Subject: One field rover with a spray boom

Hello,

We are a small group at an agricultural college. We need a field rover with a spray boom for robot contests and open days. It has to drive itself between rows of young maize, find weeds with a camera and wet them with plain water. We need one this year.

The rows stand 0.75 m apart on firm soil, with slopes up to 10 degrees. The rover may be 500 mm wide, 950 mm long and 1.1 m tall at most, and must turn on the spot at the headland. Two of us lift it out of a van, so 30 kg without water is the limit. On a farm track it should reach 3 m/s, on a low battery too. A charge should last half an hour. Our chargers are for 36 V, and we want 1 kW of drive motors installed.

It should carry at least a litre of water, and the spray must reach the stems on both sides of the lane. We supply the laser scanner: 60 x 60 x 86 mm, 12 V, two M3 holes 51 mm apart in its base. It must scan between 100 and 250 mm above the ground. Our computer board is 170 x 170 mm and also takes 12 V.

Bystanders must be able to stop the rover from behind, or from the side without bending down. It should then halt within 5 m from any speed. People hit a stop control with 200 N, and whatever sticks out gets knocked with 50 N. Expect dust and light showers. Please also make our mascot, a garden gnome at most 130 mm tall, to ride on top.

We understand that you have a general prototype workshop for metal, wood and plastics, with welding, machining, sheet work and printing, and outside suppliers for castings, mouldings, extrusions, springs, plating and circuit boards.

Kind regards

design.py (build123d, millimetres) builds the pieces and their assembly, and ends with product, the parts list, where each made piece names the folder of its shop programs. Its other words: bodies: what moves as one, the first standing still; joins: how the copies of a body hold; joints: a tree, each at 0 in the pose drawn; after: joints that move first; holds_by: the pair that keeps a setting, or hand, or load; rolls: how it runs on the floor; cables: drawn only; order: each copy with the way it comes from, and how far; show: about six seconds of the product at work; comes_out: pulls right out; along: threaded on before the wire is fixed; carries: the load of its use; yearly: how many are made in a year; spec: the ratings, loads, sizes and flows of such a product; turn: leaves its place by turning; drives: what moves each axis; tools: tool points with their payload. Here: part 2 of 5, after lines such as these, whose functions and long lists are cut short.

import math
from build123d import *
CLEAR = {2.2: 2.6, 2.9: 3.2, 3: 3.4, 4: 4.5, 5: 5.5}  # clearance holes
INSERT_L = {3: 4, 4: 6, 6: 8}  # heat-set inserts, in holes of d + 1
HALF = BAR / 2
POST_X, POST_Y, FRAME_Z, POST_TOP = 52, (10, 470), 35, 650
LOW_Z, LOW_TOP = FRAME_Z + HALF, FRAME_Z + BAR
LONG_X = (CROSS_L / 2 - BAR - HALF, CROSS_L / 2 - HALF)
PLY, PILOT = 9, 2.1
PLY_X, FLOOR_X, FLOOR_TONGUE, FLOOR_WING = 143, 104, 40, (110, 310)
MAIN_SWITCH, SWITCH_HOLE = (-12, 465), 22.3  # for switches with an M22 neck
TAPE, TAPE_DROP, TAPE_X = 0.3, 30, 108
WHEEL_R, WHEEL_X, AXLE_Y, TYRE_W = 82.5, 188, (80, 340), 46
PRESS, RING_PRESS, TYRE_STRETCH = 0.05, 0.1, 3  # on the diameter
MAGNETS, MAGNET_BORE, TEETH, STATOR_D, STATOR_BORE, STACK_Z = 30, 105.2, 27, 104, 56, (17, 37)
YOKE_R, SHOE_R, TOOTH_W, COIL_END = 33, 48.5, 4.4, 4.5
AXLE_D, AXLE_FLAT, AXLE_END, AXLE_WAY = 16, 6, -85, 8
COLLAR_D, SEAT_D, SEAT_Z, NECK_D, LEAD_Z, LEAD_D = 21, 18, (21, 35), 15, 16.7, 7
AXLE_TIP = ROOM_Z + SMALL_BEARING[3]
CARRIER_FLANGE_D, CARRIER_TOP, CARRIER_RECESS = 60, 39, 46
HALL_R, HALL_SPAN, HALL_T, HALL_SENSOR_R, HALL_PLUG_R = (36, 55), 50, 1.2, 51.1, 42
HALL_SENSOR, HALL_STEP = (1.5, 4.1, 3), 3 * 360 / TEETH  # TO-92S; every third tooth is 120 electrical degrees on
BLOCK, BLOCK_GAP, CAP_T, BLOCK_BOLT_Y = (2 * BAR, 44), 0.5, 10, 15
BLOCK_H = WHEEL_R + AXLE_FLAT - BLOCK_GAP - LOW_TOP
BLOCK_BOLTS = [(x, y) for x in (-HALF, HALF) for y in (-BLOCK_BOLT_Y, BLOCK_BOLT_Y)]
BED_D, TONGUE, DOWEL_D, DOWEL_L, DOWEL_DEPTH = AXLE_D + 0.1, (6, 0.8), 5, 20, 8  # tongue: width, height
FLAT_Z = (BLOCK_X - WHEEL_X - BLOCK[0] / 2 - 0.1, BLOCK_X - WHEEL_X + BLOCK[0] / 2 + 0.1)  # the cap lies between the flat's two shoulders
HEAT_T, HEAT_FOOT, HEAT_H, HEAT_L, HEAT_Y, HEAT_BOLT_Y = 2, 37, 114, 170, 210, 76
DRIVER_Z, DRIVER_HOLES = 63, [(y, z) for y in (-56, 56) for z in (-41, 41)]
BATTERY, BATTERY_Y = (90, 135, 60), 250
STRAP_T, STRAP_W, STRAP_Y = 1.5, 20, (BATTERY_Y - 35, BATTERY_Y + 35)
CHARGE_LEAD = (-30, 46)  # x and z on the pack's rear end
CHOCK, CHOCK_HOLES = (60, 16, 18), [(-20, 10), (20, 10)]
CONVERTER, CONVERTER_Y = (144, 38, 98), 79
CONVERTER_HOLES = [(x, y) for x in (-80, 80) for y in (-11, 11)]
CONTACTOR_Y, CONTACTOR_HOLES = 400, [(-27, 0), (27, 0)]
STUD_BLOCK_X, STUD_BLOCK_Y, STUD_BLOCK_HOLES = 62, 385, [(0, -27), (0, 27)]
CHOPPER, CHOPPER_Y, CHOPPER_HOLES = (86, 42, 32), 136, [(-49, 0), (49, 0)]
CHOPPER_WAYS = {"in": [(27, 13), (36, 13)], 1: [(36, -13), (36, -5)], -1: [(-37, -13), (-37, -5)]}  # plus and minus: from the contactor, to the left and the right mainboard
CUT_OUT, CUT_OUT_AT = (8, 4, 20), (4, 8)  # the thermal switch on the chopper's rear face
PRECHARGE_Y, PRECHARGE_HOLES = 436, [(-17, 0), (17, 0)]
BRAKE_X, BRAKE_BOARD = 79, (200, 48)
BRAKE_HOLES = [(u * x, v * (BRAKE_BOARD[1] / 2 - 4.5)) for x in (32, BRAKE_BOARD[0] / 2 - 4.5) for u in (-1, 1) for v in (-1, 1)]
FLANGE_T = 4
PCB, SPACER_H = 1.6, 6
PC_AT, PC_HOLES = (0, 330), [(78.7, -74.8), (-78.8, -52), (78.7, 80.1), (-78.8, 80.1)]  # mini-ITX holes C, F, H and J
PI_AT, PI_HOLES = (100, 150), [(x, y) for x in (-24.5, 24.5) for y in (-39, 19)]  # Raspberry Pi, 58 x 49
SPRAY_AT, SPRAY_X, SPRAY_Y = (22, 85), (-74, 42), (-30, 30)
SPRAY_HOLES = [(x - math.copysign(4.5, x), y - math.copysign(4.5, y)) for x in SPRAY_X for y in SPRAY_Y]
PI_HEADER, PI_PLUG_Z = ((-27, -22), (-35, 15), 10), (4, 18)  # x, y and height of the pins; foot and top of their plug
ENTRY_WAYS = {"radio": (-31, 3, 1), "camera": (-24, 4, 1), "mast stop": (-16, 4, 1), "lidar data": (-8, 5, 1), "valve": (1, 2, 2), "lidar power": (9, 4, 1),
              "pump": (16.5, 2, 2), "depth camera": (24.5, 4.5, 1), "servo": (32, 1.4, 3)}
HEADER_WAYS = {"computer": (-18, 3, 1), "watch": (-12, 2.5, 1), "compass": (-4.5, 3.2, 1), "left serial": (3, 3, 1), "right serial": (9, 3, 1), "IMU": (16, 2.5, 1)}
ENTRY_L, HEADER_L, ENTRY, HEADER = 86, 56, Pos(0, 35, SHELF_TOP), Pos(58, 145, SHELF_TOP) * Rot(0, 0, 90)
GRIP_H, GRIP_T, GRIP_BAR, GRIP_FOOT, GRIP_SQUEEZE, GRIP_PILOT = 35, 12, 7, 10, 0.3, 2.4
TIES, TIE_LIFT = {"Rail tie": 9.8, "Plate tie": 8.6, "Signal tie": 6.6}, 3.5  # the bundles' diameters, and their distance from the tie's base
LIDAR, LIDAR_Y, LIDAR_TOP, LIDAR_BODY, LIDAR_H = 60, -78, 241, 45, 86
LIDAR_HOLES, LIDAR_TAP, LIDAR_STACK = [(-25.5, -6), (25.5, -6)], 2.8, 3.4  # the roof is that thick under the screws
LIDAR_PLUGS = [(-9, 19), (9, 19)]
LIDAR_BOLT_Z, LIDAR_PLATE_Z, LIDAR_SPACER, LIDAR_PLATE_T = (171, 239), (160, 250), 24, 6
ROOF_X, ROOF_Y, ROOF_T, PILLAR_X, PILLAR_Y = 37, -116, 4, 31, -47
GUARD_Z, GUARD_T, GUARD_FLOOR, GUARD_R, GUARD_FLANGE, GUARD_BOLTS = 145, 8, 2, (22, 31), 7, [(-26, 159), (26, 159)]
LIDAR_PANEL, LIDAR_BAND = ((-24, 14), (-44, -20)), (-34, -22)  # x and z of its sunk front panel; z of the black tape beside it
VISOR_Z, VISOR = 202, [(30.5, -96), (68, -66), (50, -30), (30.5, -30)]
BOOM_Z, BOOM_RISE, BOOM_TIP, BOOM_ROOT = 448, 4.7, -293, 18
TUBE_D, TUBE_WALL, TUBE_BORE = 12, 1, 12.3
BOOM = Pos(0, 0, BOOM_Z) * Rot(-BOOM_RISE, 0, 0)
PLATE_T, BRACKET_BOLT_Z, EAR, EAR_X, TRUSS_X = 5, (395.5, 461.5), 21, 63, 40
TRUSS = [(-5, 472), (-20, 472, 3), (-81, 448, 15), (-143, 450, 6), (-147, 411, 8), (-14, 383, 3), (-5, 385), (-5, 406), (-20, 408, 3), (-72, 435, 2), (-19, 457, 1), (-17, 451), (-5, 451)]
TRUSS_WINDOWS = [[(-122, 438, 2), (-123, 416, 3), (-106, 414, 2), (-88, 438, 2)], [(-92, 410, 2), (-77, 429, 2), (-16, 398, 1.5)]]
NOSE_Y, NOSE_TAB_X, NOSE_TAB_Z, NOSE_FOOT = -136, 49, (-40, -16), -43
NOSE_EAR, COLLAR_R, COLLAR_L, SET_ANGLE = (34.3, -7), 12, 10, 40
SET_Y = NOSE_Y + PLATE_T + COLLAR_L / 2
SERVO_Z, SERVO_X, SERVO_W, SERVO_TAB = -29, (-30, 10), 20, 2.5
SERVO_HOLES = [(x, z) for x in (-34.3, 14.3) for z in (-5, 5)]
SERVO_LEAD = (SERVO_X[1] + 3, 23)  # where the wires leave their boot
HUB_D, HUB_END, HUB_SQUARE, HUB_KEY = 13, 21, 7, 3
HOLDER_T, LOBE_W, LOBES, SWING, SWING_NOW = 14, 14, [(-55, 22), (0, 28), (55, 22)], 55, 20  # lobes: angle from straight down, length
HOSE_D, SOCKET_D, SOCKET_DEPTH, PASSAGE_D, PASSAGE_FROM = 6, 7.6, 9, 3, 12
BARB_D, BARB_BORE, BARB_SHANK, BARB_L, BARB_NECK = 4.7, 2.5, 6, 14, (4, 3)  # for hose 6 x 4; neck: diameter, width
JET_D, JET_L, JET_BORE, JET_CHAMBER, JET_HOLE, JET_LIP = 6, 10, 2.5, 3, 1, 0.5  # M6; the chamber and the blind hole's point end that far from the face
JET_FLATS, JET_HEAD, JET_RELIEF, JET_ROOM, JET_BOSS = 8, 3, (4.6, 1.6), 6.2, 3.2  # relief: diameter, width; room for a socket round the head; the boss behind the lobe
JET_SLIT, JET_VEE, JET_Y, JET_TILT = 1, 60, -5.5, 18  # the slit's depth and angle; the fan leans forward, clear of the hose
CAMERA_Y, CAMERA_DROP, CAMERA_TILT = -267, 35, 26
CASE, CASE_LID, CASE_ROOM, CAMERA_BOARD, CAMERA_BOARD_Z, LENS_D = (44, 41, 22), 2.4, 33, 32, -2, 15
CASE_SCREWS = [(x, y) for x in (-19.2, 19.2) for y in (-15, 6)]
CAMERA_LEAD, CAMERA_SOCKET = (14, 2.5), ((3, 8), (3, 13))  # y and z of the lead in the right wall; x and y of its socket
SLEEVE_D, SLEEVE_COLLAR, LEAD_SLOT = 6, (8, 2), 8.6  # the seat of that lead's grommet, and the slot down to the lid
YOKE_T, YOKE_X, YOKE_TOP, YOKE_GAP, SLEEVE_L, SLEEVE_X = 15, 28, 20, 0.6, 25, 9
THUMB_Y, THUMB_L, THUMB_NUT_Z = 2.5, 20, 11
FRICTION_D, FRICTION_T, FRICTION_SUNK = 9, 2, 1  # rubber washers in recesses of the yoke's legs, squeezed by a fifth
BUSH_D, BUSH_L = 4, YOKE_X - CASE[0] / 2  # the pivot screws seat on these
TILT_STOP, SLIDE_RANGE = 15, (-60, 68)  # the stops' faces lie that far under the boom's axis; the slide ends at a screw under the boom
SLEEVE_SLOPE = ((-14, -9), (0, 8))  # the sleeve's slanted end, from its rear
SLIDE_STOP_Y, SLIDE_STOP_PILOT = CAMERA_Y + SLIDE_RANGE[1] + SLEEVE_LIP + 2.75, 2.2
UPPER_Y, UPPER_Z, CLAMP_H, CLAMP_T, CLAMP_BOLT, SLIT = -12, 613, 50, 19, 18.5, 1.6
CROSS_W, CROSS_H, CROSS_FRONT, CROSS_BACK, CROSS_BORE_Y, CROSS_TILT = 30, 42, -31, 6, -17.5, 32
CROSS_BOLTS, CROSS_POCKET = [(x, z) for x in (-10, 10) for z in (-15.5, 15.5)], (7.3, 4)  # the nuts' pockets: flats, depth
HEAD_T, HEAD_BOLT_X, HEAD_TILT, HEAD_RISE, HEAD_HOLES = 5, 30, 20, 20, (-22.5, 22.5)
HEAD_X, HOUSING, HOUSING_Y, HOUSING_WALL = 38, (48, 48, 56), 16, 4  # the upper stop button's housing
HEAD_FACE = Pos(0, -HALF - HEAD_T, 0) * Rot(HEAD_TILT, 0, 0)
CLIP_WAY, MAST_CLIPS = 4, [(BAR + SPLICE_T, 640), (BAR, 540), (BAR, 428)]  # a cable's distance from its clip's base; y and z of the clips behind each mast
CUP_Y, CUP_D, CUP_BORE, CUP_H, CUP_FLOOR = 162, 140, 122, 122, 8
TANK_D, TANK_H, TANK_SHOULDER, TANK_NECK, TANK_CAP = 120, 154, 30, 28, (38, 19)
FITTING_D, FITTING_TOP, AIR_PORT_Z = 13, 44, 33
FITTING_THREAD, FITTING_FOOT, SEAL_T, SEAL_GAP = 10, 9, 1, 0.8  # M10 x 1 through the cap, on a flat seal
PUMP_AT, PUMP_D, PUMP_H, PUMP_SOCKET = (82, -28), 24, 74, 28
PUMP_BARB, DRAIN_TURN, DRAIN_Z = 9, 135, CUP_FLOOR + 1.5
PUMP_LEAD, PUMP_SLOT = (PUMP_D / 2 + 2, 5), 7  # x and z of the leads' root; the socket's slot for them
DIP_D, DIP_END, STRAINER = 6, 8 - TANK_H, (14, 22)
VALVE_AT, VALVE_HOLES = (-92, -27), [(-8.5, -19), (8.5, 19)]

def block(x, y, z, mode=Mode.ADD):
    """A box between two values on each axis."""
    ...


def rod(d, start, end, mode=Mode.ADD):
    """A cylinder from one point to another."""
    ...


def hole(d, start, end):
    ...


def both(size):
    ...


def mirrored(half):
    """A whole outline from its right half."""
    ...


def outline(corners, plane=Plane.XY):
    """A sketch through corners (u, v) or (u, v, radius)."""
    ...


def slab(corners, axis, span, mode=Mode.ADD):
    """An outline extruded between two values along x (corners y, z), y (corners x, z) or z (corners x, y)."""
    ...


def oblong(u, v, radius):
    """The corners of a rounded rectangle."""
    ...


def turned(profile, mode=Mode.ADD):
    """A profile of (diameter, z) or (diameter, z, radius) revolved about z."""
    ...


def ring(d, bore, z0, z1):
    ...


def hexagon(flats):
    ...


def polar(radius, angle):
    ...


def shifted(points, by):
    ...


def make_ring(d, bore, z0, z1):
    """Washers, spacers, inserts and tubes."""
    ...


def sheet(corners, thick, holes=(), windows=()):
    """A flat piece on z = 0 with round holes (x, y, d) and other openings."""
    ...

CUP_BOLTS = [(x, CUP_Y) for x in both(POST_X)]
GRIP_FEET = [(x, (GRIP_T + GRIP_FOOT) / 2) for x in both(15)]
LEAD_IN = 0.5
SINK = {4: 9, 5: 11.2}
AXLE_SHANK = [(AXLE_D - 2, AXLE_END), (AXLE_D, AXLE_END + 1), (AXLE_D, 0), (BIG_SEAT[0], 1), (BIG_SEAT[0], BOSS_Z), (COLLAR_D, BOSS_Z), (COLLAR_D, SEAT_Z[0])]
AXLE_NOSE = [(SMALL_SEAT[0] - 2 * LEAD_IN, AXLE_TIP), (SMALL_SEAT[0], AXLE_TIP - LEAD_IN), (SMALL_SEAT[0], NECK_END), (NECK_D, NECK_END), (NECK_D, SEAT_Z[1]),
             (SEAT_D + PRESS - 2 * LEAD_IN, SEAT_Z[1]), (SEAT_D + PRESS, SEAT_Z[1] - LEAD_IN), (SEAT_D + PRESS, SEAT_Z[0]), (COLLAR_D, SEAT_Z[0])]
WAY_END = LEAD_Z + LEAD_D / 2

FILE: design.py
def make_axle():
    """Hoverboard axle, 16 with a flat between two shoulders; the leads leave through its bore. The carrier's seat is knurled."""
    with BuildPart() as axle:
        turned([*AXLE_SHANK[:-1], *reversed(AXLE_NOSE), (0, AXLE_TIP), (0, WAY_END + 0.18 * AXLE_WAY), (AXLE_WAY, WAY_END), (AXLE_WAY, AXLE_END)])
        block((AXLE_FLAT, AXLE_D), both(AXLE_D), FLAT_Z, Mode.SUBTRACT)
        hole(LEAD_D, (0, 0, LEAD_Z), (COLLAR_D, 0, LEAD_Z))
    return axle.part


CARRIER_OUTSIDE = [(STATOR_BORE + PRESS - 2 * LEAD_IN, SEAT_Z[0]), (STATOR_BORE + PRESS, SEAT_Z[0] + LEAD_IN), (STATOR_BORE + PRESS, STACK_Z[1]), (CARRIER_FLANGE_D, STACK_Z[1]), (CARRIER_FLANGE_D, CARRIER_TOP)]
CARRIER_BORE = [(SEAT_D + 2 * LEAD_IN, SEAT_Z[0]), (SEAT_D, SEAT_Z[0] + LEAD_IN), (SEAT_D, SEAT_Z[1])]
CARRIER_DISH = [(CARRIER_RECESS, CARRIER_TOP), (CARRIER_RECESS, SEAT_Z[1]), (SEAT_D, SEAT_Z[1])]


def make_stator_carrier():
    """Pressed on the axle; its knurled rim carries the laminations."""
    with BuildPart() as carrier:
        turned([*CARRIER_OUTSIDE, *CARRIER_DISH[:-1], *reversed(CARRIER_BORE)])
    return carrier.part


def make_hall_board():
    with BuildPart() as board:
        turned(ring(2 * HALL_R[1], 2 * HALL_R[0], 0, HALL_T))
        slab([(0, 0), polar(3 * HALL_R[1], -HALL_SPAN), polar(3 * HALL_R[1], HALL_SPAN)], "z", (0, HALL_T), Mode.INTERSECT)
    return board.part


def make_hall_sensor():
    """Lies in a notch of a tooth, facing the magnets; its legs carry the Hall board. z = 0 is the end of the laminations."""
    thick, wide, high = HALL_SENSOR
    with BuildPart() as sensor:
        block(both(thick / 2), both(wide / 2), (0, high))
        for y in (-1.27, 0, 1.27):
            block(both(0.2), (y - 0.2, y + 0.2), (-COIL_END, 0))
    return sensor.part


def make_v_ring():
    """Sits on the axle; its lip is drawn pressed against the cover, at z = 0."""
    with BuildPart() as seal:
        turned([(AXLE_D - 0.4, -4.5), (22, -4.5), (24, -2.2), (18.5, -2.2), (24, -0.5), (23.4, 0.15), (AXLE_D - 0.4, -1.6)])
    return seal.part


def make_axle_block():
    """A bed for the axle, across two long rails; the axle's flat stands proud of it, so that the cap bears on the flat.
    Tongues in the rails' slots set the toe, and a dowel in a rail's hole the wheelbase."""
    axis, mouth = WHEEL_R - LOW_TOP, BED_D / 2
    with BuildPart() as bed:
        block(both(BLOCK[0] / 2), both(BLOCK[1] / 2), (0, BLOCK_H))
        for x in both(HALF):
            block((x - TONGUE[0] / 2, x + TONGUE[0] / 2), both(BLOCK[1] / 2), (-TONGUE[1], 0))
        hole(BED_D, (-BLOCK[0] / 2, 0, axis), (BLOCK[0] / 2, 0, axis))
        slab(mirrored([(mouth, axis), (mouth, BLOCK_H - LEAD_IN), (mouth + LEAD_IN, BLOCK_H)]), "x", both(BLOCK[0] / 2), Mode.SUBTRACT)
        for x, y in BLOCK_BOLTS:
            hole(CLEAR[5], (x, y, -TONGUE[1]), (x, y, BLOCK_H))
        hole(DOWEL_D, (-HALF, 0, -TONGUE[1]), (-HALF, 0, DOWEL_DEPTH))
    return bed.part


CAP_DRILLED = [(x, y, CLEAR[5]) for x, y in BLOCK_BOLTS]


def make_axle_cap():
    return sheet(oblong(both(BLOCK[0] / 2), both(BLOCK[1] / 2), 3), CAP_T, CAP_DRILLED)


# ---------------------------------------------------------------- electrics
HEAT_BOLT_X = LONG_X[0] - PLY_X


def make_heat_plate():
    """Carries a mainboard upright and spreads its heat; the origin is the outer corner of the bend."""
    t = HEAT_T
    with BuildPart() as plate:
        slab([(-HEAT_FOOT, 0), (0, 0, 2 * t), (0, HEAT_H), (-t, HEAT_H), (-t, t, t), (-HEAT_FOOT, t)], "y", both(HEAT_L / 2))
        for y in both(HEAT_BOLT_Y):
            hole(CLEAR[5], (HEAT_BOLT_X, y, 0), (HEAT_BOLT_X, y, t))
        for y, z in DRIVER_HOLES:
            hole(CLEAR[3], (0, y, DRIVER_Z + z), (-t, y, DRIVER_Z + z))
    return plate.part


DRIVER_T, DRIVER_FACE = 5, 19
DRIVER_PORTS = {"front": (-45, -5), "rear": (45, -5), "power": (0, 25), "button": (0, 0), "serial": (0, -25)}


def make_mainboard():
    """Hoverboard mainboard: twelve transistors on two bars, capacitors and keyed sockets; x = 0 lies on the heat plate."""
    with BuildPart() as board:
        slab(oblong(both(62), both(47), 4), "x", (-DRIVER_T, PCB - DRIVER_T))
        for z in both(41):
            block((PCB - DRIVER_T, 0), both(61), (z - 5, z + 5))
            for y in range(-40, 41, 16):
                block((-DRIVER_T - 4.5, -DRIVER_T), (y - 5, y + 5), (z - 5, z + 4))
        for y, z in DRIVER_PORTS.values():
            block((-DRIVER_FACE, -DRIVER_T), (y - 9, y + 9), (z - 6, z + 6))
        for y, z in ((-25, 22), (25, 22), (-25, -22), (25, -22)):
            rod(10, (-DRIVER_T, y, z), (-DRIVER_T - 16, y, z))
        block((-DRIVER_T - 1.5, -DRIVER_T), (16, 28), both(6))
        for y, z in DRIVER_HOLES:
            hole(CLEAR[3], (0, y, z), (-DRIVER_T, y, z))
    return board.part


def make_battery():
    """Twenty 18650 cells in a sleeve, with an XT60 plug and a charge plug."""
    with BuildPart() as pack:
        slab(oblong(both(BATTERY[0] / 2), (0, BATTERY[2]), 9), "y", both(BATTERY[1] / 2))
        block(both(8), (BATTERY[1] / 2, BATTERY[1] / 2 + 16), (30, 38))
        with Locations((CHARGE_LEAD[0], BATTERY[1] / 2 + 4, CHARGE_LEAD[1])):
            Box(10, 8, 5)
    return pack.part


def make_battery_strap():
    """Hook and loop, pulled tight round the pack and through two slots of the floor."""
    with BuildPart() as strap:
        for off, mode in ((STRAP_T, Mode.ADD), (0, Mode.SUBTRACT)):
            slab(mirrored([(BATTERY[0] / 2 + off, -PLY - off), (BATTERY[0] / 2 + off, BATTERY[2] + off, 9 + off)]), "y", both(STRAP_W / 2), mode)
    return strap.part


def make_battery_chock():
    """Keeps the pack from sliding out under its straps; y = 0 faces the pack."""
    wide, deep, high = CHOCK
    with BuildPart() as chock:
        slab([(0, 0), (deep, 0), (deep, FLANGE_T, 1), (FLANGE_T, FLANGE_T, 2), (FLANGE_T, high, 1), (1, high), (0, high - 2)], "x", both(wide / 2))
        for x, y in CHOCK_HOLES:
            hole(CLEAR[2.9], (x, y, 0), (x, y, FLANGE_T))
    return chock.part


def make_converter():
    """Enclosed converter with a perforated cover, on four lugs, its terminals at the rear."""
    x, y, z = CONVERTER[0] / 2, CONVERTER[1] / 2, CONVERTER[2]
    with BuildPart() as converter:
        block(both(x), both(y), (0, z))
        with Locations(Plane.XZ.offset(y)), Locations((0, z / 2)), HexLocations(4.5, 16, 9):
            Hole(3.2, 2)
        block(both(36), (y, y + 10), (64, 76))
        for u, v in CONVERTER_HOLES:
            block((0, u + math.copysign(6, u)), (v - 7, v + 7), (0, FLANGE_T))
            hole(CLEAR[2.9], (u, v, 0), (u, v, FLANGE_T))
    return converter.part


def make_contactor():
    with BuildPart() as contactor:
        slab(oblong(both(33), both(12), 6), "z", (0, FLANGE_T))
        turned([(0, 0), (38, 0), (38, 48, 2), (0, 48)])
        slab(oblong(both(17), both(9), 3), "z", (48, 58))  # the cover over its studs
        block(both(6), (17, 25), (30, 38))
        for x, y in CONTACTOR_HOLES:
            hole(CLEAR[2.9], (x, y, 0), (x, y, FLANGE_T))
    return contactor.part


def make_stud_block():
    """The fuse holder and the minus bar share this housing, whose cover hides the studs."""
    with BuildPart() as housing:
        slab(oblong(both(11), both(33), 4), "z", (0, FLANGE_T))
        block(both(11), both(20), (0, 24))
        for x, y in STUD_BLOCK_HOLES:
            hole(CLEAR[2.9], (x, y, 0), (x, y, FLANGE_T))
    return housing.part


def make_chopper():
    """Lies across the drives' rail, which its terminals pass on. The battery takes the braking current; the resistor in the finned case burns only what would lift the rail over 42.5 V."""
    x, y, z = CHOPPER[0] / 2, CHOPPER[1] / 2, CHOPPER[2]
    with BuildPart() as chopper:
        slab(oblong(both(CHOPPER_HOLES[1][0] + 5), both(y), 3), "z", (0, FLANGE_T))
        block(both(x), both(y), (0, z))
        for u in range(-28, 20, 6):
            block((u, u + 4), both(y), (z - 12, z), Mode.SUBTRACT)
        for u, v in sum(CHOPPER_WAYS.values(), []):
            hole(6, (u, v, z - 1), (u, v, z))
        for u, v in CHOPPER_HOLES:
            hole(CLEAR[2.9], (u, v, 0), (u, v, FLANGE_T))
    return chopper.part


def make_cut_out():
    """A bimetal switch in a flat case, bonded on with heat-conducting epoxy; y = 0 lies on the chopper."""
    wide, thick, high = CUT_OUT
    with BuildPart() as switch:
        slab(oblong(both(wide / 2), (0, thick), 1), "z", (0, high))
    return switch.part


def make_precharge_resistor():
    with BuildPart() as resistor:
        slab(oblong(both(PRECHARGE_HOLES[1][0] + 4), both(6), 2), "z", (0, FLANGE_T))
        block(both(12), both(6), (0, 12))
        for x, y in PRECHARGE_HOLES:
            hole(CLEAR[2.9], (x, y, 0), (x, y, FLANGE_T))
    return resistor.part


def make_brake_board():
    """Brakes the two motors of one side whenever its relays have no current."""
    return sheet(oblong(both(BRAKE_BOARD[0] / 2), both(BRAKE_BOARD[1] / 2), 2), PCB, [(x, y, CLEAR[2.9]) for x, y in BRAKE_HOLES])


def make_pc():
    """Mini-ITX board with its cooler, memory and a row of sockets that faces forward."""
    with BuildPart() as pc:
        block(both(85), both(85), (0, PCB))
        block((-68, 68), (-85, -62), (PCB, 32))
        block(both(40), (-25, 55), (PCB, 42))
        turned([(30, 30), (74, 30), (74, 42), (30, 42)], Mode.SUBTRACT)
        for y in (63, 72):
            block(both(66), (y, y + 4), (PCB, 32))
        for x, y in PC_HOLES:
            hole(4, (x, y, 0), (x, y, PCB))
    return pc.part


def make_raspberry_pi():
    with BuildPart() as pi:
        slab(oblong(both(28), both(42.5), 3), "z", (0, PCB))
        for x in (-18, 0, 18):
            block((x - 7.5, x + 7.5), (25, 44), (PCB, 16))
        block(*PI_HEADER[:2], (PCB, PI_HEADER[2]))
        block(both(7), (-20, -6), (PCB, 7))
        for x, y in PI_HOLES:
            hole(2.7, (x, y, 0), (x, y, PCB))
    return pi.part


def make_header_plug():
    """One housing for all the leads of the Raspberry Pi's pins; a blanked way over a clipped pin keys it."""
    x, y, pins = PI_HEADER
    with BuildPart() as plug:
        block((x[0] - 0.8, x[1] + 0.8), (y[0] - 0.8, y[1] + 0.8), PI_PLUG_Z)
        block((x[0] + 0.05, x[1] - 0.05), y, (0, pins), Mode.SUBTRACT)
        block((x[0] + 0.7, x[1] - 0.7), y, PI_PLUG_Z, Mode.SUBTRACT)  # the ways for the wires, as one slot
    return plug.part


def grip_screws(length):
    return [(x, 0) for x in both(length / 2 - 4)]


def grip_ways(ways):
    """The ways between a clamp and its bar, narrower than their leads."""
    with BuildSketch(Plane.XZ) as sketch:
        for x, d, count in ways.values():
            with Locations((x, GRIP_H)):
                if count > 1:
                    SlotOverall(count * d, d - GRIP_SQUEEZE)
                else:
                    Circle((d - GRIP_SQUEEZE) / 2)
    return sketch.sketch


def lead_clamp(ways, length):
    """An arch on a foot, with half of each way in its top; the leads run along y."""
    x, y = length / 2, GRIP_T / 2
    with BuildPart() as clamp:
        block(both(x), both(y), (0, GRIP_H))
        slab(oblong(both(x - 9), (FLANGE_T + 2, GRIP_H - 10), 4), "y", both(y), Mode.SUBTRACT)
        slab(mirrored([(x - 6, y), (x - 6, y + GRIP_FOOT, 3)]), "z", (0, FLANGE_T))
        extrude(grip_ways(ways), amount=y, both=True, mode=Mode.SUBTRACT)
        for u, v in GRIP_FEET:
            hole(CLEAR[2.9], (u, v, 0), (u, v, FLANGE_T))
        for u, v in grip_screws(length):
            hole(GRIP_PILOT, (u, v, GRIP_H), (u, v, GRIP_H - 11))
    return clamp.part


def lead_bar(ways, length):
    with BuildPart() as bar:
        block(both(length / 2), both(GRIP_T / 2), (GRIP_H, GRIP_H + GRIP_BAR))
        extrude(grip_ways(ways), amount=GRIP_T / 2, both=True, mode=Mode.SUBTRACT)
        for u, v in grip_screws(length):
            hole(CLEAR[2.9], (u, v, GRIP_H), (u, v, GRIP_H + GRIP_BAR))
    return bar.part


def make_entry_clamp():
    return lead_clamp(ENTRY_WAYS, ENTRY_L)


def make_entry_bar():
    return lead_bar(ENTRY_WAYS, ENTRY_L)


def make_header_clamp():
    return lead_clamp(HEADER_WAYS, HEADER_L)


def make_header_bar():
    return lead_bar(HEADER_WAYS, HEADER_L)


def make_cable_tie(bundle):
    """Drawn tight round its bundle, which runs along y, on an adhesive base at z = 0."""
    middle = TIE_LIFT + bundle / 2
    with BuildPart() as tie:
        block(both(6.5), both(6.5), (0, 1.2))
        block(both(3), both(3.5), (0, TIE_LIFT - 0.4))
        rod(bundle + 2, (0, -1.8, middle), (0, 1.8, middle))
        block(both(2.2), both(2.8), (middle, middle + bundle / 2 + 4))
        hole(bundle, (0, -3, middle), (0, 3, middle))
    return tie.part


def make_spray_board():
    """Carries the stop circuit's relay, switches pump and valve, and makes 5 V for the servo and the Raspberry Pi."""
    return sheet(oblong(SPRAY_X, SPRAY_Y, 2), PCB, [(x, y, CLEAR[2.9]) for x, y in SPRAY_HOLES])


def make_sensor_module(size):
    """A small board on its adhesive pad, with a chip and a pin header."""
    with BuildPart() as module:
        slab(oblong(both(size / 2), both(size / 2), 1), "z", (0, 3))
        block(both(2), both(2), (3, 4))
        block((-size / 2 + 1, -size / 2 + 3.5), both(5), (3, 7))
    return module.part


def make_radio_stick():
    with BuildPart() as stick:
        slab(oblong(both(4), both(9), 1.5), "z", (0, 45))
    return stick.part


def make_loudspeaker():
    """Oval speaker, magnet down."""
    with BuildPart() as speaker:
        turned([(0, 0), (54, 0, 2), (54, 9), (51, 9), (51, 16), (54, 16), (54, 24, 2), (0, 24)])
        with BuildSketch(Plane.XY.offset(24)):
            Ellipse(20, 22)
        with BuildSketch(Plane.XY.offset(50)):
            Ellipse(30, 60)
        loft()
        slab(oblong(both(33), both(64), 5), "z", (50, 54))
        slab(oblong(both(29), both(60), 8), "z", (51.5, 54), Mode.SUBTRACT)
        with BuildSketch(Plane.XY.offset(32)):
            Ellipse(11, 12)
        with BuildSketch(Plane.XY.offset(51.5)):
            Ellipse(26, 55)
        loft(mode=Mode.SUBTRACT)
    return speaker.part


# ---------------------------------------------------------------- lidar
def lidar_outline(proud=0):
    r = LIDAR / 2 + proud
    return [(-r, r, 2), (-r, -r + 3, 6 + proud), (0, -r, 90), (r, -r + 3, 6 + proud), (r, r, 2)]


def make_lidar_body():
    """The origin is the middle of its base, which is uppermost."""
    r = LIDAR / 2
    with BuildPart() as panel:
        block(LIDAR_PANEL[0], (-r - 1, 0), LIDAR_PANEL[1])
        slab(lidar_outline(-0.5), "z", LIDAR_PANEL[1], Mode.SUBTRACT)
    with BuildPart() as body:
        slab(lidar_outline(), "z", (-LIDAR_BODY, 0))
        add(panel.part, mode=Mode.SUBTRACT)
        block(both(19), (10, 28), (0, 12))
        for x, y in LIDAR_PLUGS:
            rod(14, (x, y, 12), (x, y, 24))
        for x, y in LIDAR_HOLES:
            hole(3, (x, y, 0), (x, y, -LIDAR_TAP - 0.7))
        for x, d in ((-12, 6), (2, 2.5), (14, 2.5)):  # the key and two lamps
            hole(d, (x, -r, -24), (x, 2 - r, -24))
        for side in both(1):
            for y in (-14, 18):  # the side fixing holes
                hole(3, (side * r, y, -36), (side * (r - LIDAR_TAP), y, -36))
    return body.part


def make_lidar_window():
    with BuildPart() as window:
        turned([(0, -LIDAR_H), (42, -LIDAR_H, 5), (51, -LIDAR_BODY), (0, -LIDAR_BODY)])
    return window.part


def make_lidar_spacer():
    with BuildPart() as spacer:
        slab(oblong(both(HALF), LIDAR_PLATE_Z, 2), "y", (-LIDAR_SPACER, 0))
        for z in LIDAR_BOLT_Z:
            hole(CLEAR[5], (0, 0, z), (0, -LIDAR_SPACER, z))
    return spacer.part


def make_lidar_carrier():
    back, face, roof = -LIDAR_SPACER, -LIDAR_SPACER - LIDAR_PLATE_T, (LIDAR_TOP, LIDAR_TOP + ROOF_T)
    with BuildPart() as carrier:
        slab(oblong(both(POST_X + HALF), LIDAR_PLATE_Z, 3), "y", (face, back))
        block(both(PILLAR_X), (PILLAR_Y, back), (GUARD_Z, LIDAR_TOP))
        block(both(PILLAR_X - 14), (PILLAR_Y, face), (GUARD_Z + 30, LIDAR_TOP - 8), Mode.SUBTRACT)
        slab(mirrored([(ROOF_X, ROOF_Y, 3), (ROOF_X, back)]), "z", roof)
        for side in both(1):
            slab([(side * x, y) for x, y in VISOR], "z", (VISOR_Z, VISOR_Z + 3))
        block(both(19.5), (LIDAR_Y + 9.5, LIDAR_Y + 28.5), roof, Mode.SUBTRACT)
        for x, y in shifted(LIDAR_HOLES, (0, LIDAR_Y)):
            hole(CLEAR[3], (x, y, roof[0]), (x, y, roof[1]))
            hole(6.5, (x, y, roof[0] + LIDAR_STACK), (x, y, roof[1]))
        for x in both(POST_X):
            for z in LIDAR_BOLT_Z:
                hole(CLEAR[5], (x, face, z), (x, back, z))
        for x, z in GUARD_BOLTS:
            hole(5, (x, PILLAR_Y, z), (x, PILLAR_Y + INSERT_L[4] + 3, z))
    return carrier.part

def make_lidar_guard():
    inner, outer = GUARD_R
    face, top = PILLAR_Y - GUARD_FLANGE, GUARD_Z + GUARD_T
    with BuildPart() as guard:
        slab(mirrored([(outer, LIDAR_Y - outer - 4, 24), (outer, PILLAR_Y)]), "z", (GUARD_Z, top))
        slab(mirrored([(inner, LIDAR_Y - inner - 3, 18), (inner, face, 4)]), "z", (GUARD_Z + GUARD_FLOOR, top), Mode.SUBTRACT)
        hole(12, (0, LIDAR_Y, GUARD_Z), (0, LIDAR_Y, top))  # a drain
        slab(mirrored([(inner + 4, LIDAR_Y - inner - 7, 21), (inner + 4, face, 4)]), "z", (top - 2, top), Mode.SUBTRACT)
        slab(mirrored([(outer, top), (outer, top + 13, 3)]), "y", (face, PILLAR_Y))
        for x, z in GUARD_BOLTS:
            hole(CLEAR[4], (x, face, z), (x, PILLAR_Y, z))
    return guard.part


def make_visor_tape():
    """Black, round the lidar's left front corner and along the edge of the visor; the origin is the lidar's."""
    (x0, y0), (x1, y1) = shifted(VISOR[:2], (0, -LIDAR_Y))
    foot = VISOR_Z - LIDAR_TOP
    with BuildPart() as tape:
        slab(lidar_outline(TAPE), "z", LIDAR_BAND)
        block((LIDAR_PANEL[0][1], LIDAR), (-LIDAR, y0), LIDAR_BAND, Mode.INTERSECT)
        slab([(LIDAR / 2, y0), (x0, y0), (x1, y1), (x1, y1 - TAPE), (x0, y0 - TAPE), (LIDAR / 2, y0 - TAPE)], "z", (foot - 1, LIDAR_BAND[0] + 1))
        slab(lidar_outline(), "z", (-LIDAR_BODY, 0), Mode.SUBTRACT)
    return tape.part


def make_lidar_tape():
    """A tent of silver tape that keeps the rain off the plugs; z = 0 is the top of the roof."""
    across, skin = (ROOF_X, 28, 14, 0, -14, -28, -ROOF_X), 2 * TAPE
    folds = {-106: (0.2, 1, 5, 1, 7, 9, 0.2), -96: (2, 17, 8, 21, 10, 22, 8), -84: (3, 15, 28, 19, 31, 18, 12), -70: (4, 34, 33, 46, 36, 27, 6), -56: (6, 36, 52, 47, 49, 22, 8), -38: (5, 56, 53, 46, 47, 20, 5)}
    with BuildPart() as tent:
        arches = []
        for y, heights in folds.items():
            inside = [(ROOF_X, -ROOF_T), *zip(across, heights), (-ROOF_X, -ROOF_T)]
            outside = [(x * (1 + skin / ROOF_X), z + skin * (z > 0)) for x, z in inside]
            arches.append(outline([*outside, *reversed(inside)], Plane.XZ.offset(-y)))
        loft(arches, ruled=True)
    return tent.part


# ---------------------------------------------------------------- boom and spray head
def in_boom(x, y, z):
    return (BOOM * Pos(x, y, z)).position


def make_back_plate():
    low, high = BRACKET_BOLT_Z[0] - EAR / 2, BRACKET_BOLT_Z[1] + EAR / 2
    bar, deep, end = TRUSS_X + PLATE_T + 1, BOOM_ROOT + 4, POST_X - HALF - 1
    with BuildPart() as rib:  # between the masts; it takes a side knock on the boom
        slab(mirrored([(0, BOOM_Z - 15), (bar - 10, high - 8), (end, high - 8), (end, high)]), "y", (0, deep))
        slab([(0, BOOM_Z - 15), (deep, BOOM_Z - 15), (deep, high - 13), (0, high)], "x", both(end), Mode.INTERSECT)
        slab(mirrored([(end, 0), (end, 7), (12, deep)]), "z", (low, high), Mode.INTERSECT)
        for side in both(1):
            slab([(0, low + EAR), (7, high - 22), (7, high - 7), (0, high - 7)], "x", (side * (bar - 9), side * end))
    with BuildPart() as plate:
        slab(mirrored([(EAR_X, low, 5), (EAR_X, low + EAR, 5), (bar, low + EAR), (bar, high - EAR), (EAR_X, high - EAR, 5), (EAR_X, high, 5)]), "y", (-PLATE_T, 0))
        slab(mirrored([(bar - 10, low + 9, 2), (bar - 10, high - 8, 1), (0, BOOM_Z - 20, 10)]), "y", (-PLATE_T, 0), Mode.SUBTRACT)
        add(rib.part)
        hole(TUBE_BORE, in_boom(0, -2 * PLATE_T, 0), in_boom(0, BOOM_ROOT, 0))
        for x in both(POST_X):
            for z in BRACKET_BOLT_Z:
                hole(CLEAR[5], (x, -PLATE_T, z), (x, 0, z))
    return plate.part


def make_left_truss():
    sides = (TRUSS_X, TRUSS_X + PLATE_T)
    slot = [tuple(in_boom(0, y, z))[1:] for y, z, _ in oblong((NOSE_Y - 0.15, NOSE_Y + PLATE_T + 0.15), (NOSE_TAB_Z[0] - 0.15, NOSE_TAB_Z[1] + 0.15), 0)]
    with BuildPart() as truss:
        slab(TRUSS, "x", sides)
        for window in (*TRUSS_WINDOWS, slot):
            slab(window, "x", sides, Mode.SUBTRACT)
        for z in BRACKET_BOLT_Z:
            slab([(TRUSS_X, z - EAR / 2), (EAR_X, z - EAR / 2, 5), (EAR_X, z + EAR / 2, 5), (TRUSS_X, z + EAR / 2)], "y", (-2 * PLATE_T, -PLATE_T))
            hole(CLEAR[5], (POST_X, -2 * PLATE_T, z), (POST_X, -PLATE_T, z))
    return truss.part


def make_right_truss():
    left = make_left_truss()
    with BuildPart() as truss:
        add(mirror(left, Plane.YZ, mode=Mode.PRIVATE))
    return truss.part


def set_screw_point(side, radius):
    z, x = polar(radius, side * SET_ANGLE)
    return x, SET_Y, z


def make_nose_plate():
    """Holds the boom, and the servo in a window that is open below, so that the servo's lead never has to pass the plate; its tabs stand in the trusses' slots."""
    span, edge, (ear_x, ear_z) = (NOSE_Y, NOSE_Y + PLATE_T), TRUSS_X - 0.2, NOSE_EAR
    half = [(edge, NOSE_FOOT, 1), (edge, NOSE_TAB_Z[0]), (NOSE_TAB_X, NOSE_TAB_Z[0], 2), (NOSE_TAB_X, NOSE_TAB_Z[1], 2), (edge, NOSE_TAB_Z[1]),
            (edge, ear_z + 5.5, 5), (ear_x - 5.5, ear_z + 5.5, 5), (ear_x - 5.5, -12), (0, 18, 12.5)]
    with BuildPart() as plate:
        slab(mirrored(half), "y", span)
        rod(2 * COLLAR_R, (0, span[1], 0), (0, span[1] + COLLAR_L, 0))
        block(both(edge), (span[1], span[1] + COLLAR_L), (SERVO_Z + SERVO_W / 2 + 0.3, 0.5 - COLLAR_R))  # a rib over the servo's window
        hole(TUBE_BORE, (0, NOSE_Y, 0), (0, span[1] + COLLAR_L, 0))
        block((SERVO_X[0] - 0.3, SERVO_X[1] + 0.3), span, (NOSE_FOOT, SERVO_Z + SERVO_W / 2 + 0.3), Mode.SUBTRACT)
        for x, z in SERVO_HOLES:
            hole(4, (x, span[0], SERVO_Z + z), (x, span[1], SERVO_Z + z))
        for side in both(1):
            hole(3, (side * ear_x, span[0], ear_z), (side * ear_x, span[1], ear_z))
            hole(4, set_screw_point(side, 0), set_screw_point(side, COLLAR_R + 1))
    return plate.part


def make_tube(length):
    return make_ring(TUBE_D, TUBE_D - 2 * TUBE_WALL, 0, length)


def make_boom():
    """From its root at z = 0; the hole underneath takes the screw that stops the camera's yoke."""
    with BuildPart() as boom:
        turned(ring(TUBE_D, TUBE_D - 2 * TUBE_WALL, 0, BOOM_ROOT - BOOM_TIP))
        hole(SLIDE_STOP_PILOT, (0, 0, BOOM_ROOT - SLIDE_STOP_Y), (0, -TUBE_D, BOOM_ROOT - SLIDE_STOP_Y))
    return boom.part


def make_cross_tube():
    return make_tube(2 * (POST_X + HALF))


def make_servo_case():
    """The origin is on the output's axis, under the tabs; the output points to -y."""
    with BuildPart() as case:
        slab(oblong(SERVO_X, both(SERVO_W / 2), 1.5), "y", (-10, 27))
        slab(oblong((SERVO_X[0] - 7.5, SERVO_X[1] + 7.5), both(9.5), 2), "y", (-SERVO_TAB, 0))
        rod(14, (0, -10, 0), (0, -11.5, 0))
        block((SERVO_X[1], SERVO_LEAD[0]), (SERVO_LEAD[1] - 3, SERVO_LEAD[1] + 3), both(3))
        hole(6, (0, -11.5, 0), (0, -4, 0))
        for x, z in SERVO_HOLES:
            hole(CLEAR[3], (x, -SERVO_TAB, z), (x, 0, z))
    return case.part


def make_servo_output():
    """The splined shaft with its aluminium hub, whose square end drives the holder."""
    with BuildPart() as output:
        rod(5.9, (0, -4.05, 0), (0, -12, 0))
        rod(HUB_D, (0, -12, 0), (0, -HUB_END, 0))
        hole(3, (HUB_D / 2, -16.5, 0), (HUB_D / 2 - 2, -16.5, 0))
        block(both(HUB_SQUARE / 2), (-HUB_END - HUB_KEY, -HUB_END), both(HUB_SQUARE / 2))
        hole(3, (0, -HUB_END - HUB_KEY, 0), (0, -12.5, 0))
    return output.part


def on_lobe(lobe, distance):
    """A point in the holder's middle plane, that far out along a lobe."""
    down, x = polar(distance, LOBES[lobe][0])
    return x, -HOLDER_T / 2, -down


JET_TIP, SOCKET_TIP = LOBES[1][1] + LOBE_W / 2, LOBES[2][1] + LOBE_W / 2
BARB_FOOT = SOCKET_TIP - SOCKET_DEPTH - BARB_SHANK
BARB_CONE = [(BARB_D - 1.2, BARB_L), (BARB_D, BARB_L - 4)]
JET_SEAT = Pos(0, JET_Y, 0.5 - JET_TIP) * Rot(-JET_TILT, 0, 0)


def in_jet(z):
    return (JET_SEAT * Pos(0, 0, z)).position


def make_nozzle_holder():
    """The hose is pushed onto a barb in the left lobe; a passage leads the water to the jet, whose head lies in a notch behind the middle lobe's face."""
    with BuildPart() as holder:
        with BuildSketch(Plane.XZ):
            for angle, length in LOBES:
                with Locations(polar(length / 2, angle - 90)):
                    SlotCenterToCenter(length, LOBE_W, rotation=angle - 90)
        extrude(amount=HOLDER_T)
        with BuildSketch(Plane.XZ):
            with Locations((0, 2.5 - LOBES[1][1])):
                SlotCenterToCenter(5, LOBE_W, rotation=90)
        extrude(amount=-JET_BOSS)
        with Locations(JET_SEAT):
            block(both(LOBE_W / 2 + 1), (-JET_ROOM, HOLDER_T), (-JET_HEAD, JET_HEAD), Mode.SUBTRACT)
        hole(CLEAR[3], (0, 0, 0), (0, -HOLDER_T, 0))
        block(both(HUB_SQUARE / 2 + 0.1), (-HUB_KEY - 0.3, 0), both(HUB_SQUARE / 2 + 0.1), Mode.SUBTRACT)
        hole(SOCKET_D, on_lobe(2, SOCKET_TIP), on_lobe(2, SOCKET_TIP - SOCKET_DEPTH))
        hole(BARB_D + 0.2, on_lobe(2, SOCKET_TIP), on_lobe(2, BARB_FOOT))
        hole(JET_D + 1, in_jet(0), in_jet(JET_HEAD + INSERT_L[JET_D] + 2))
        hole(PASSAGE_D, on_lobe(2, SOCKET_TIP), on_lobe(2, PASSAGE_FROM - 2))
        hole(PASSAGE_D, in_jet(JET_L), on_lobe(1, PASSAGE_FROM - 2))
        hole(PASSAGE_D - 0.4, on_lobe(2, PASSAGE_FROM), on_lobe(1, PASSAGE_FROM))
    return holder.part


def make_jet():
    """A flat fan tip: a vee slit cuts into the point of a blind hole, so that the two sides of the stream meet and spread into a sheet across the row.
    0.35 mm2 of orifice pass 0.25 l/min at 0.8 bar. It is screwed in on sealing tape by its hexagon, two of whose flats lie along the slit.
    Its insert is melted in with the jet screwed home, so that the slit lies across the row whenever the shoulder seats."""
    vee, point = JET_SLIT * math.tan(math.radians(JET_VEE / 2)), math.tan(math.radians(31)) / 2
    neck, run_out = JET_RELIEF[0], JET_HEAD + JET_RELIEF[1]
    with BuildPart() as jet:
        slab(hexagon(JET_FLATS), "z", (0, JET_HEAD))
        turned([(0, JET_HEAD), (neck, JET_HEAD), (neck, run_out), (JET_D, run_out), (JET_D, JET_L - 0.6), (JET_D - 1.2, JET_L), (0, JET_L)])
        turned([(0, JET_L), (JET_BORE, JET_L), (JET_BORE, JET_CHAMBER + point * JET_BORE), (JET_HOLE, JET_CHAMBER + point * JET_HOLE), (JET_HOLE, JET_LIP + point * JET_HOLE), (0, JET_LIP)], Mode.SUBTRACT)
        slab([(-vee, 0), (vee, 0), (0, JET_SLIT)], "x", both(JET_D), Mode.SUBTRACT)
    return jet.part


def make_hose_barb():
    with BuildPart() as barb:
        turned([(BARB_BORE, 0), (BARB_BORE, BARB_L), *BARB_CONE, (BARB_D, 0)])
        turned(ring(BARB_D + 1, BARB_NECK[0], BARB_SHANK + 0.5, BARB_SHANK + 0.5 + BARB_NECK[1]), Mode.SUBTRACT)
    return barb.part


def make_camera_yoke():
    """Slides on the boom; the origin is on the tube's axis, above the camera's pivots."""
    y, leg, foot, rear = YOKE_T / 2, CASE[0] / 2 + YOKE_GAP, -CAMERA_DROP - 6, YOKE_T / 2 + SLEEVE_L
    with BuildPart() as yoke:
        slab(mirrored([(0, -10.5), (leg, -10.5, 2), (leg, foot), (YOKE_X, foot, 1), (YOKE_X, -12, 6), (8.5, YOKE_TOP, 13)]), "y", both(y))
        slab([(-y, foot), (y, foot, 7), (y, YOKE_TOP), (-y, YOKE_TOP)], "x", both(YOKE_X), Mode.INTERSECT)
        slab(mirrored([(SLEEVE_X, -9, 5), (SLEEVE_X, YOKE_TOP - 1, 6)]), "y", (y, rear))
        slab(shifted([*SLEEVE_SLOPE, (0, SLEEVE_SLOPE[0][1])], (rear, 0)), "x", both(SLEEVE_X), Mode.SUBTRACT)
        slab([(2 - y, -7), (-y - 9, -7), (-y - 9, -TILT_STOP), (-y - 2, -TILT_STOP), (2 - y, -10.5)], "x", both(6))  # the camera's front stop
        slab([(y - 2, -5), (y + 9, -5), (y + 9, -TILT_STOP), (y + 2, -TILT_STOP), (y - 2, -10.5)], "x", (2, SLEEVE_X - 1))  # its rear stop
        hole(TUBE_BORE, (0, -y, 0), (0, rear, 0))
        hole(CLEAR[4], (0, THUMB_Y, 0), (0, THUMB_Y, YOKE_TOP))
        hole(8, (0, THUMB_Y, YOKE_TOP - 1.5), (0, THUMB_Y, YOKE_TOP))
        block(both(3.65), (-y, THUMB_Y + 4.3), (THUMB_NUT_Z - 0.3, THUMB_NUT_Z + 3.2), Mode.SUBTRACT)
        hole(BUSH_D + 0.3, (-YOKE_X, 0, -CAMERA_DROP), (YOKE_X, 0, -CAMERA_DROP))
        hole(FRICTION_D + 0.4, (-leg - FRICTION_SUNK, 0, -CAMERA_DROP), (leg + FRICTION_SUNK, 0, -CAMERA_DROP))
    return yoke.part


CASE_RIM, CASE_WALL = CASE_LID - CASE[2] / 2, (-CASE[0] / 2, -CASE_ROOM / 2)


def grommet_seat(mode, proud=0):
    """The grommet's outside, in the right wall of the case: a sleeve, and a collar that takes the pull."""
    middle, (d, wide) = sum(CASE_WALL) / 2, SLEEVE_COLLAR
    rod(SLEEVE_D + proud, (CASE_WALL[0], *CAMERA_LEAD), (CASE_WALL[1], *CAMERA_LEAD), mode)
    rod(d, (middle - wide / 2, *CAMERA_LEAD), (middle + wide / 2, *CAMERA_LEAD), mode)


def make_camera_grommet():
    """Slit, so that it goes over the finished lead; drawn free. The lid squeezes it shut on the lead."""
    with BuildPart() as grommet:
        grommet_seat(Mode.ADD, 0.4)
        hole(4, (CASE_WALL[0], *CAMERA_LEAD), (CASE_WALL[1], *CAMERA_LEAD))
    return grommet.part


def make_camera_case():
    """Open toward the lens, with the origin on its pivots; the board lies against a ledge.
    The roof is closed: the lead is laid, with its plugs on, into a slot of the right wall, which stands upright at any tilt."""
    x, y, top, (lead_y, lead_z) = CASE[0] / 2, CASE[1] / 2, CASE[2] / 2, CAMERA_LEAD
    with BuildPart() as case:
        slab(oblong(both(x), both(y), 1.2), "z", (CASE_RIM, top))
        block(both(CASE_ROOM / 2), both(CASE_ROOM / 2), (CASE_RIM, CAMERA_BOARD_Z + PCB), Mode.SUBTRACT)
        block(both(CAMERA_BOARD / 2 - 2), both(CAMERA_BOARD / 2 - 2), (CASE_RIM, top - 2), Mode.SUBTRACT)
        block((CASE_WALL[1], -4), (lead_y - 3, CASE_ROOM / 2), (CASE_RIM, lead_z + SLEEVE_D / 2 + 0.5), Mode.SUBTRACT)
        block(CASE_WALL, (lead_y - LEAD_SLOT / 2, lead_y + LEAD_SLOT / 2), (CASE_RIM, lead_z), Mode.SUBTRACT)
        grommet_seat(Mode.SUBTRACT)
        for side in both(1):
            hole(4, (side * x, 0, 0), (side * (x - INSERT_L[3] - 0.5), 0, 0))
        for u, v in CASE_SCREWS:
            hole(1.9, (u, v, CASE_RIM), (u, v, CASE_RIM + 9))
    return case.part


def make_camera_lid():
    """Its posts hold the board on the ledge, and its tongue shuts the lead's slot and presses on the grommet."""
    post, face, tongue, (lead_y, lead_z) = CAMERA_BOARD / 2 - 2, -CASE[2] / 2, LEAD_SLOT / 2 - 0.15, CAMERA_LEAD
    with BuildPart() as lid:
        slab(oblong(both(CASE[0] / 2), both(CASE[1] / 2), 1.2), "z", (face, CASE_RIM))
        with Locations((0, 0, CASE_RIM)), GridLocations(2 * post, 2 * post, 2, 2):
            Box(4.4, 4.4, CAMERA_BOARD_Z - CASE_RIM, align=(Align.CENTER, Align.CENTER, Align.MIN))
        block((CASE_WALL[0], CASE_WALL[1] - 0.2), (lead_y - tongue, lead_y + tongue), (CASE_RIM, lead_z - 0.2))
        grommet_seat(Mode.SUBTRACT)
        hole(LENS_D + 3, (0, 0, face), (0, 0, CASE_RIM))
        for u, v in CASE_SCREWS:
            hole(CLEAR[2.2], (u, v, face), (u, v, CASE_RIM))
    return lid.part


def make_board_camera():
    """USB board camera, 32 x 32, with an M12 lens."""
    z = CAMERA_BOARD_Z
    with BuildPart() as camera:
        block(both(CAMERA_BOARD / 2), both(CAMERA_BOARD / 2), (z, z + PCB))
        turned([(0, z), (LENS_D, z), (LENS_D, -16), (12, -16), (12, -18), (LENS_D + 2, -18), (LENS_D + 2, -22), (LENS_D - 2, -22), (8, -20.5), (0, -21)])
        block(*CAMERA_SOCKET, (z + PCB, 6))
    return camera.part


# ---------------------------------------------------------------- upper clamps and mast head
def make_tube_clamp():
    """A slit clamp: its upper screw draws it shut on the tube. The origin lies on the mast's face, level with the tube."""
    h = CLAMP_H / 2
    with BuildPart() as clamp:
        slab([(0, -h), (0, h), (-CLAMP_T, h), (-CLAMP_T, 12, 2), (-CLAMP_T - 5.5, 5, 8), (-CLAMP_T - 5.5, -5, 8), (-CLAMP_T, -12, 2), (-CLAMP_T, -h)], "x", both(HALF))
        slab(oblong(both(HALF), both(h), 8), "y", (-2 * CLAMP_T, 0), Mode.INTERSECT)
        hole(TUBE_D + 0.2, (-HALF, UPPER_Y, 0), (HALF, UPPER_Y, 0))
        block(both(HALF), (UPPER_Y - SLIT / 2, UPPER_Y + SLIT / 2), (-12, h), Mode.SUBTRACT)
        for side in both(1):  # the seam runs on to the foot
            block((side * (HALF - 1), side * HALF), (UPPER_Y - SLIT / 2, UPPER_Y + SLIT / 2), (-h, 0), Mode.SUBTRACT)
        for z in both(CLAMP_BOLT):
            hole(CLEAR[5], (0, 0, z), (0, -CLAMP_T, z))
    return clamp.part


def make_cross_clamp():
    """Two slit bores at right angles: the lower screws shut one on the cross tube, the upper ones the other, which is empty."""
    x, h = CROSS_W / 2, CROSS_H / 2
    with BuildPart() as clamp:
        slab([(CROSS_FRONT, -h), (CROSS_BACK, -h), (CROSS_BACK, -11), (CROSS_BACK + 5, -5, 6), (CROSS_BACK + 5, 5, 6), (CROSS_BACK, 11), (CROSS_BACK, h), (CROSS_FRONT, h)], "x", both(x))
        slab(oblong(both(x), both(h), 3), "y", (CROSS_FRONT, CROSS_BACK + 6), Mode.INTERSECT)
        hole(TUBE_D + 0.2, (-x, 0, 0), (x, 0, 0))
        hole(TUBE_D + 0.2, (0, CROSS_BORE_Y, -h), (0, CROSS_BORE_Y, h))
        block(both(x), both(SLIT / 2), (-h, 11), Mode.SUBTRACT)
        block(both(x), (CROSS_BORE_Y - SLIT / 2, CROSS_BORE_Y + SLIT / 2), (-11, h), Mode.SUBTRACT)
        for u, z in CROSS_BOLTS:
            hole(CLEAR[4], (u, CROSS_FRONT, z), (u, CROSS_BACK, z))
            slab([(u + b, z + a) for a, b in hexagon(CROSS_POCKET[0])], "y", (CROSS_FRONT, CROSS_FRONT + CROSS_POCKET[1]), Mode.SUBTRACT)
    return clamp.part


def in_head(x, y, z):
    return (HEAD_FACE * Pos(x, y, z)).position


def make_head_bracket():
    wall = [tuple(in_head(0, y, z))[1:] for y, z in ((HEAD_T, HEAD_T), (HEAD_T, HEAD_RISE + 12), (0, HEAD_RISE + 12), (0, 0))]
    with BuildPart() as bracket:
        slab([(HALF, 0), (HALF, HEAD_T), (-HALF, HEAD_T), *wall], "x", both(HEAD_X))
        for x in both(HEAD_BOLT_X):
            hole(CLEAR[5], (x, 0, 0), (x, 0, HEAD_T))
        for x in HEAD_HOLES:
            hole(CLEAR[3], in_head(x, 0, HEAD_RISE), in_head(x, HEAD_T, HEAD_RISE))
    return bracket.part


def make_stop_housing():
    """A bell for the upper stop button, open below; its feet share the head bracket's screws."""
    wide, deep, high = HOUSING
    front, rear = HOUSING_Y - deep / 2, HOUSING_Y + deep / 2
    with BuildPart() as housing:
        slab(oblong(both(HEAD_X), (front, HALF), 3), "z", (0, HEAD_T))
        slab(oblong(both(wide / 2), (front, rear), 6), "z", (0, high))
        slab(oblong(both(wide / 2 - HOUSING_WALL), (front + HOUSING_WALL, rear - HOUSING_WALL), 3), "z", (0, high - HOUSING_WALL), Mode.SUBTRACT)
        hole(SWITCH_HOLE, (0, HOUSING_Y, 0), (0, HOUSING_Y, high))
        for x in both(HEAD_BOLT_X):
            hole(CLEAR[5], (x, 0, 0), (x, 0, HEAD_T))
    return housing.part


def make_depth_camera():
    """The origin is the middle of its back."""
    with BuildPart() as camera:
        slab(oblong(both(45), both(12.5), 12), "y", (-25, 0))
        for x in (-30, -18, 5, 30):
            hole(8, (x, -25, 0), (x, -24, 0))
        for x in HEAD_HOLES:
            hole(3, (x, 0, 0), (x, -5, 0))
    return camera.part


def make_cable_clip():
    """Self-adhesive; y = 0 is its base."""
    way = CLIP_WAY
    with BuildPart() as clip:
        block(both(8), (0, 1.5), both(6))
        rod(7.4, (0, way, -4), (0, way, 4))
        hole(4.8, (0, way, -4), (0, way, 4))
        block(both(1.7), (way, 2 * way), both(4), Mode.SUBTRACT)
    return clip.part


# ---------------------------------------------------------------- tank, pump and valve
def drain_point(radius):
    return *polar(radius, DRAIN_TURN), DRAIN_Z


def make_tank_cup():
    """With a socket for the pump and a pad for the valve."""
    pump, (vx, vy) = (*PUMP_AT, 0), VALVE_AT
    with BuildPart() as cup:
        slab(oblong((vx - 13, -55), (vy - 25, vy + 25), 4), "z", (0, CUP_FLOOR))
        rod(PUMP_D + 8, pump, (*PUMP_AT, PUMP_SOCKET))
        slab([(PUMP_AT[0], PUMP_AT[1] - 8), (PUMP_AT[0], PUMP_AT[1] + 8), (60, -8), (56, -28)], "z", (0, PUMP_SOCKET))
        turned([(0, 0), (CUP_D, 0), (CUP_D, CUP_H, 2), (0, CUP_H)])
        turned([(0, CUP_FLOOR), (CUP_BORE, CUP_FLOOR), (CUP_BORE, CUP_H - 1), (CUP_BORE + 2, CUP_H), (0, CUP_H)], Mode.SUBTRACT)
        hole(PUMP_D + 0.4, (*PUMP_AT, CUP_FLOOR), (*PUMP_AT, PUMP_SOCKET))
        with Locations(pump):  # the pump's leads drop into this slot, and rain runs out of it
            block((0, PUMP_D), both(PUMP_SLOT / 2), (CUP_FLOOR, PUMP_SOCKET), Mode.SUBTRACT)
        hole(PASSAGE_D, drain_point(CUP_BORE / 2 - 2), drain_point(CUP_D / 2))  # a drain, with a seat for its barb
        hole(BARB_D + 0.2, drain_point(CUP_D / 2 - BARB_SHANK), drain_point(CUP_D / 2 + 1))
        with Locations(*((x, 0, CUP_FLOOR) for x, _ in CUP_BOLTS)):
            CounterSinkHole(CLEAR[5] / 2, SINK[5] / 2, CUP_FLOOR, 90)
        for x, y in shifted(VALVE_HOLES, VALVE_AT):
            hole(4, (x, y, CUP_FLOOR), (x, y, 1.5))
    return cup.part


def make_tank():
    wall, neck = 2, TANK_H + TANK_CAP[1] - 3
    with BuildPart() as tank:
        turned([(0, 0), (TANK_D, 0, 12), (TANK_D, TANK_H, TANK_SHOULDER), (TANK_NECK, TANK_H), (TANK_NECK, neck), (TANK_NECK - 2 * wall, neck),
                (TANK_NECK - 2 * wall, TANK_H - wall), (TANK_D - 2 * wall, TANK_H - wall, TANK_SHOULDER - wall), (TANK_D - 2 * wall, wall, 10), (0, wall)])
    return tank.part


def make_tank_cap():
    """z = 0 is the tank's shoulder."""
    d, high = TANK_CAP
    with BuildPart() as cap:
        turned([(TANK_NECK, 1), (d, 1), (d, 6), (d - 2, 7), (d - 2, high, 1.5), (FITTING_THREAD + 0.2, high), (FITTING_THREAD + 0.2, high - 3), (TANK_NECK, high - 3)])
        with Locations((0, 0, 4)), PolarLocations(d / 2 - 0.5, 8):
            Box(2, 3, 5)
    return cap.part


def make_tank_fitting():
    """Dip tube with its outlet on top, an air inlet at the side and a gauge in front."""
    with BuildPart() as fitting:
        rod(FITTING_D, (0, 0, TANK_CAP[1] + SEAL_GAP), (0, 0, FITTING_TOP))
        rod(FITTING_THREAD, (0, 0, FITTING_FOOT), (0, 0, FITTING_TOP))
        rod(DIP_D, (0, 0, DIP_END), (0, 0, TANK_CAP[1]))
        rod(10, (0, 0, AIR_PORT_Z), (-22, 0, AIR_PORT_Z))
        rod(6, (-10, 0, AIR_PORT_Z), (-10, -8, AIR_PORT_Z))
        rod(24, (-10, -17, AIR_PORT_Z), (-10, -7, AIR_PORT_Z))
        hole(20, (-10, -17, AIR_PORT_Z), (-10, -16, AIR_PORT_Z))
        hole(DIP_D - 2, (0, 0, DIP_END), (0, 0, FITTING_TOP))
    return fitting.part


def make_strainer():
    """Pushed on the dip tube, whose end is z = 0, and comes out with the cap. Its 0.15 mm mesh is a third of the jet's narrowest gap; it is drawn as slits"""
    (d, high), foot = STRAINER, -4
    with BuildPart() as strainer:
        turned([(0, foot), (d, foot, 1), (d, foot + high - 3), (DIP_D + 3, foot + high), (DIP_D - 0.1, foot + high), (DIP_D - 0.1, foot + high - 7), (d - 2, foot + high - 7), (d - 2, foot + 1), (0, foot + 1)])
        with PolarLocations(0, 12):
            block((d / 2 - 2, d / 2), both(0.4), (foot + 2, foot + high - 8), Mode.SUBTRACT)
    return strainer.part


def make_pump():
    with BuildPart() as pump:
        turned([(0, 0), (PUMP_D, 0), (PUMP_D, 38), (PUMP_D - 2, 38), (PUMP_D - 2, 40), (PUMP_D, 40), (PUMP_D, 58), (PUMP_D - 1.5, 58), (PUMP_D - 1.5, 60), (PUMP_D, 60), (PUMP_D, PUMP_H - 6, 3), (12, PUMP_H - 6), (12, PUMP_H, 2), (0, PUMP_H)])
        block((0, PUMP_LEAD[0]), both(3), (PUMP_LEAD[1] - 1.5, PUMP_LEAD[1] + 1.5))
        rod(BARB_NECK[0], (-3, 0, PUMP_H), (-3, 0, PUMP_H + PUMP_BARB))
        with Locations((-3, 0, PUMP_H + PUMP_BARB - 2)):  # a barb for hose 6 x 4
            Cone(BARB_D / 2 + 0.1, BARB_NECK[0] / 2, 4)
    return pump.part


VALVE_PORT_Z, VALVE_PORT_Y = 12, 23


def make_valve():
    with BuildPart() as valve:
        slab(oblong(both(12.5), both(23), 2), "z", (0, FLANGE_T))
        block(both(11), both(13), (0, 22))
        rod(11, (0, -VALVE_PORT_Y, VALVE_PORT_Z), (0, VALVE_PORT_Y, VALVE_PORT_Z))
        slab(oblong(both(11), both(14), 3), "z", (22, 52))
        rod(10, (0, 0, 52), (0, 0, 56))
        for x, y in VALVE_HOLES:
            hole(CLEAR[3], (x, y, 0), (x, y, FLANGE_T))
    return valve.part
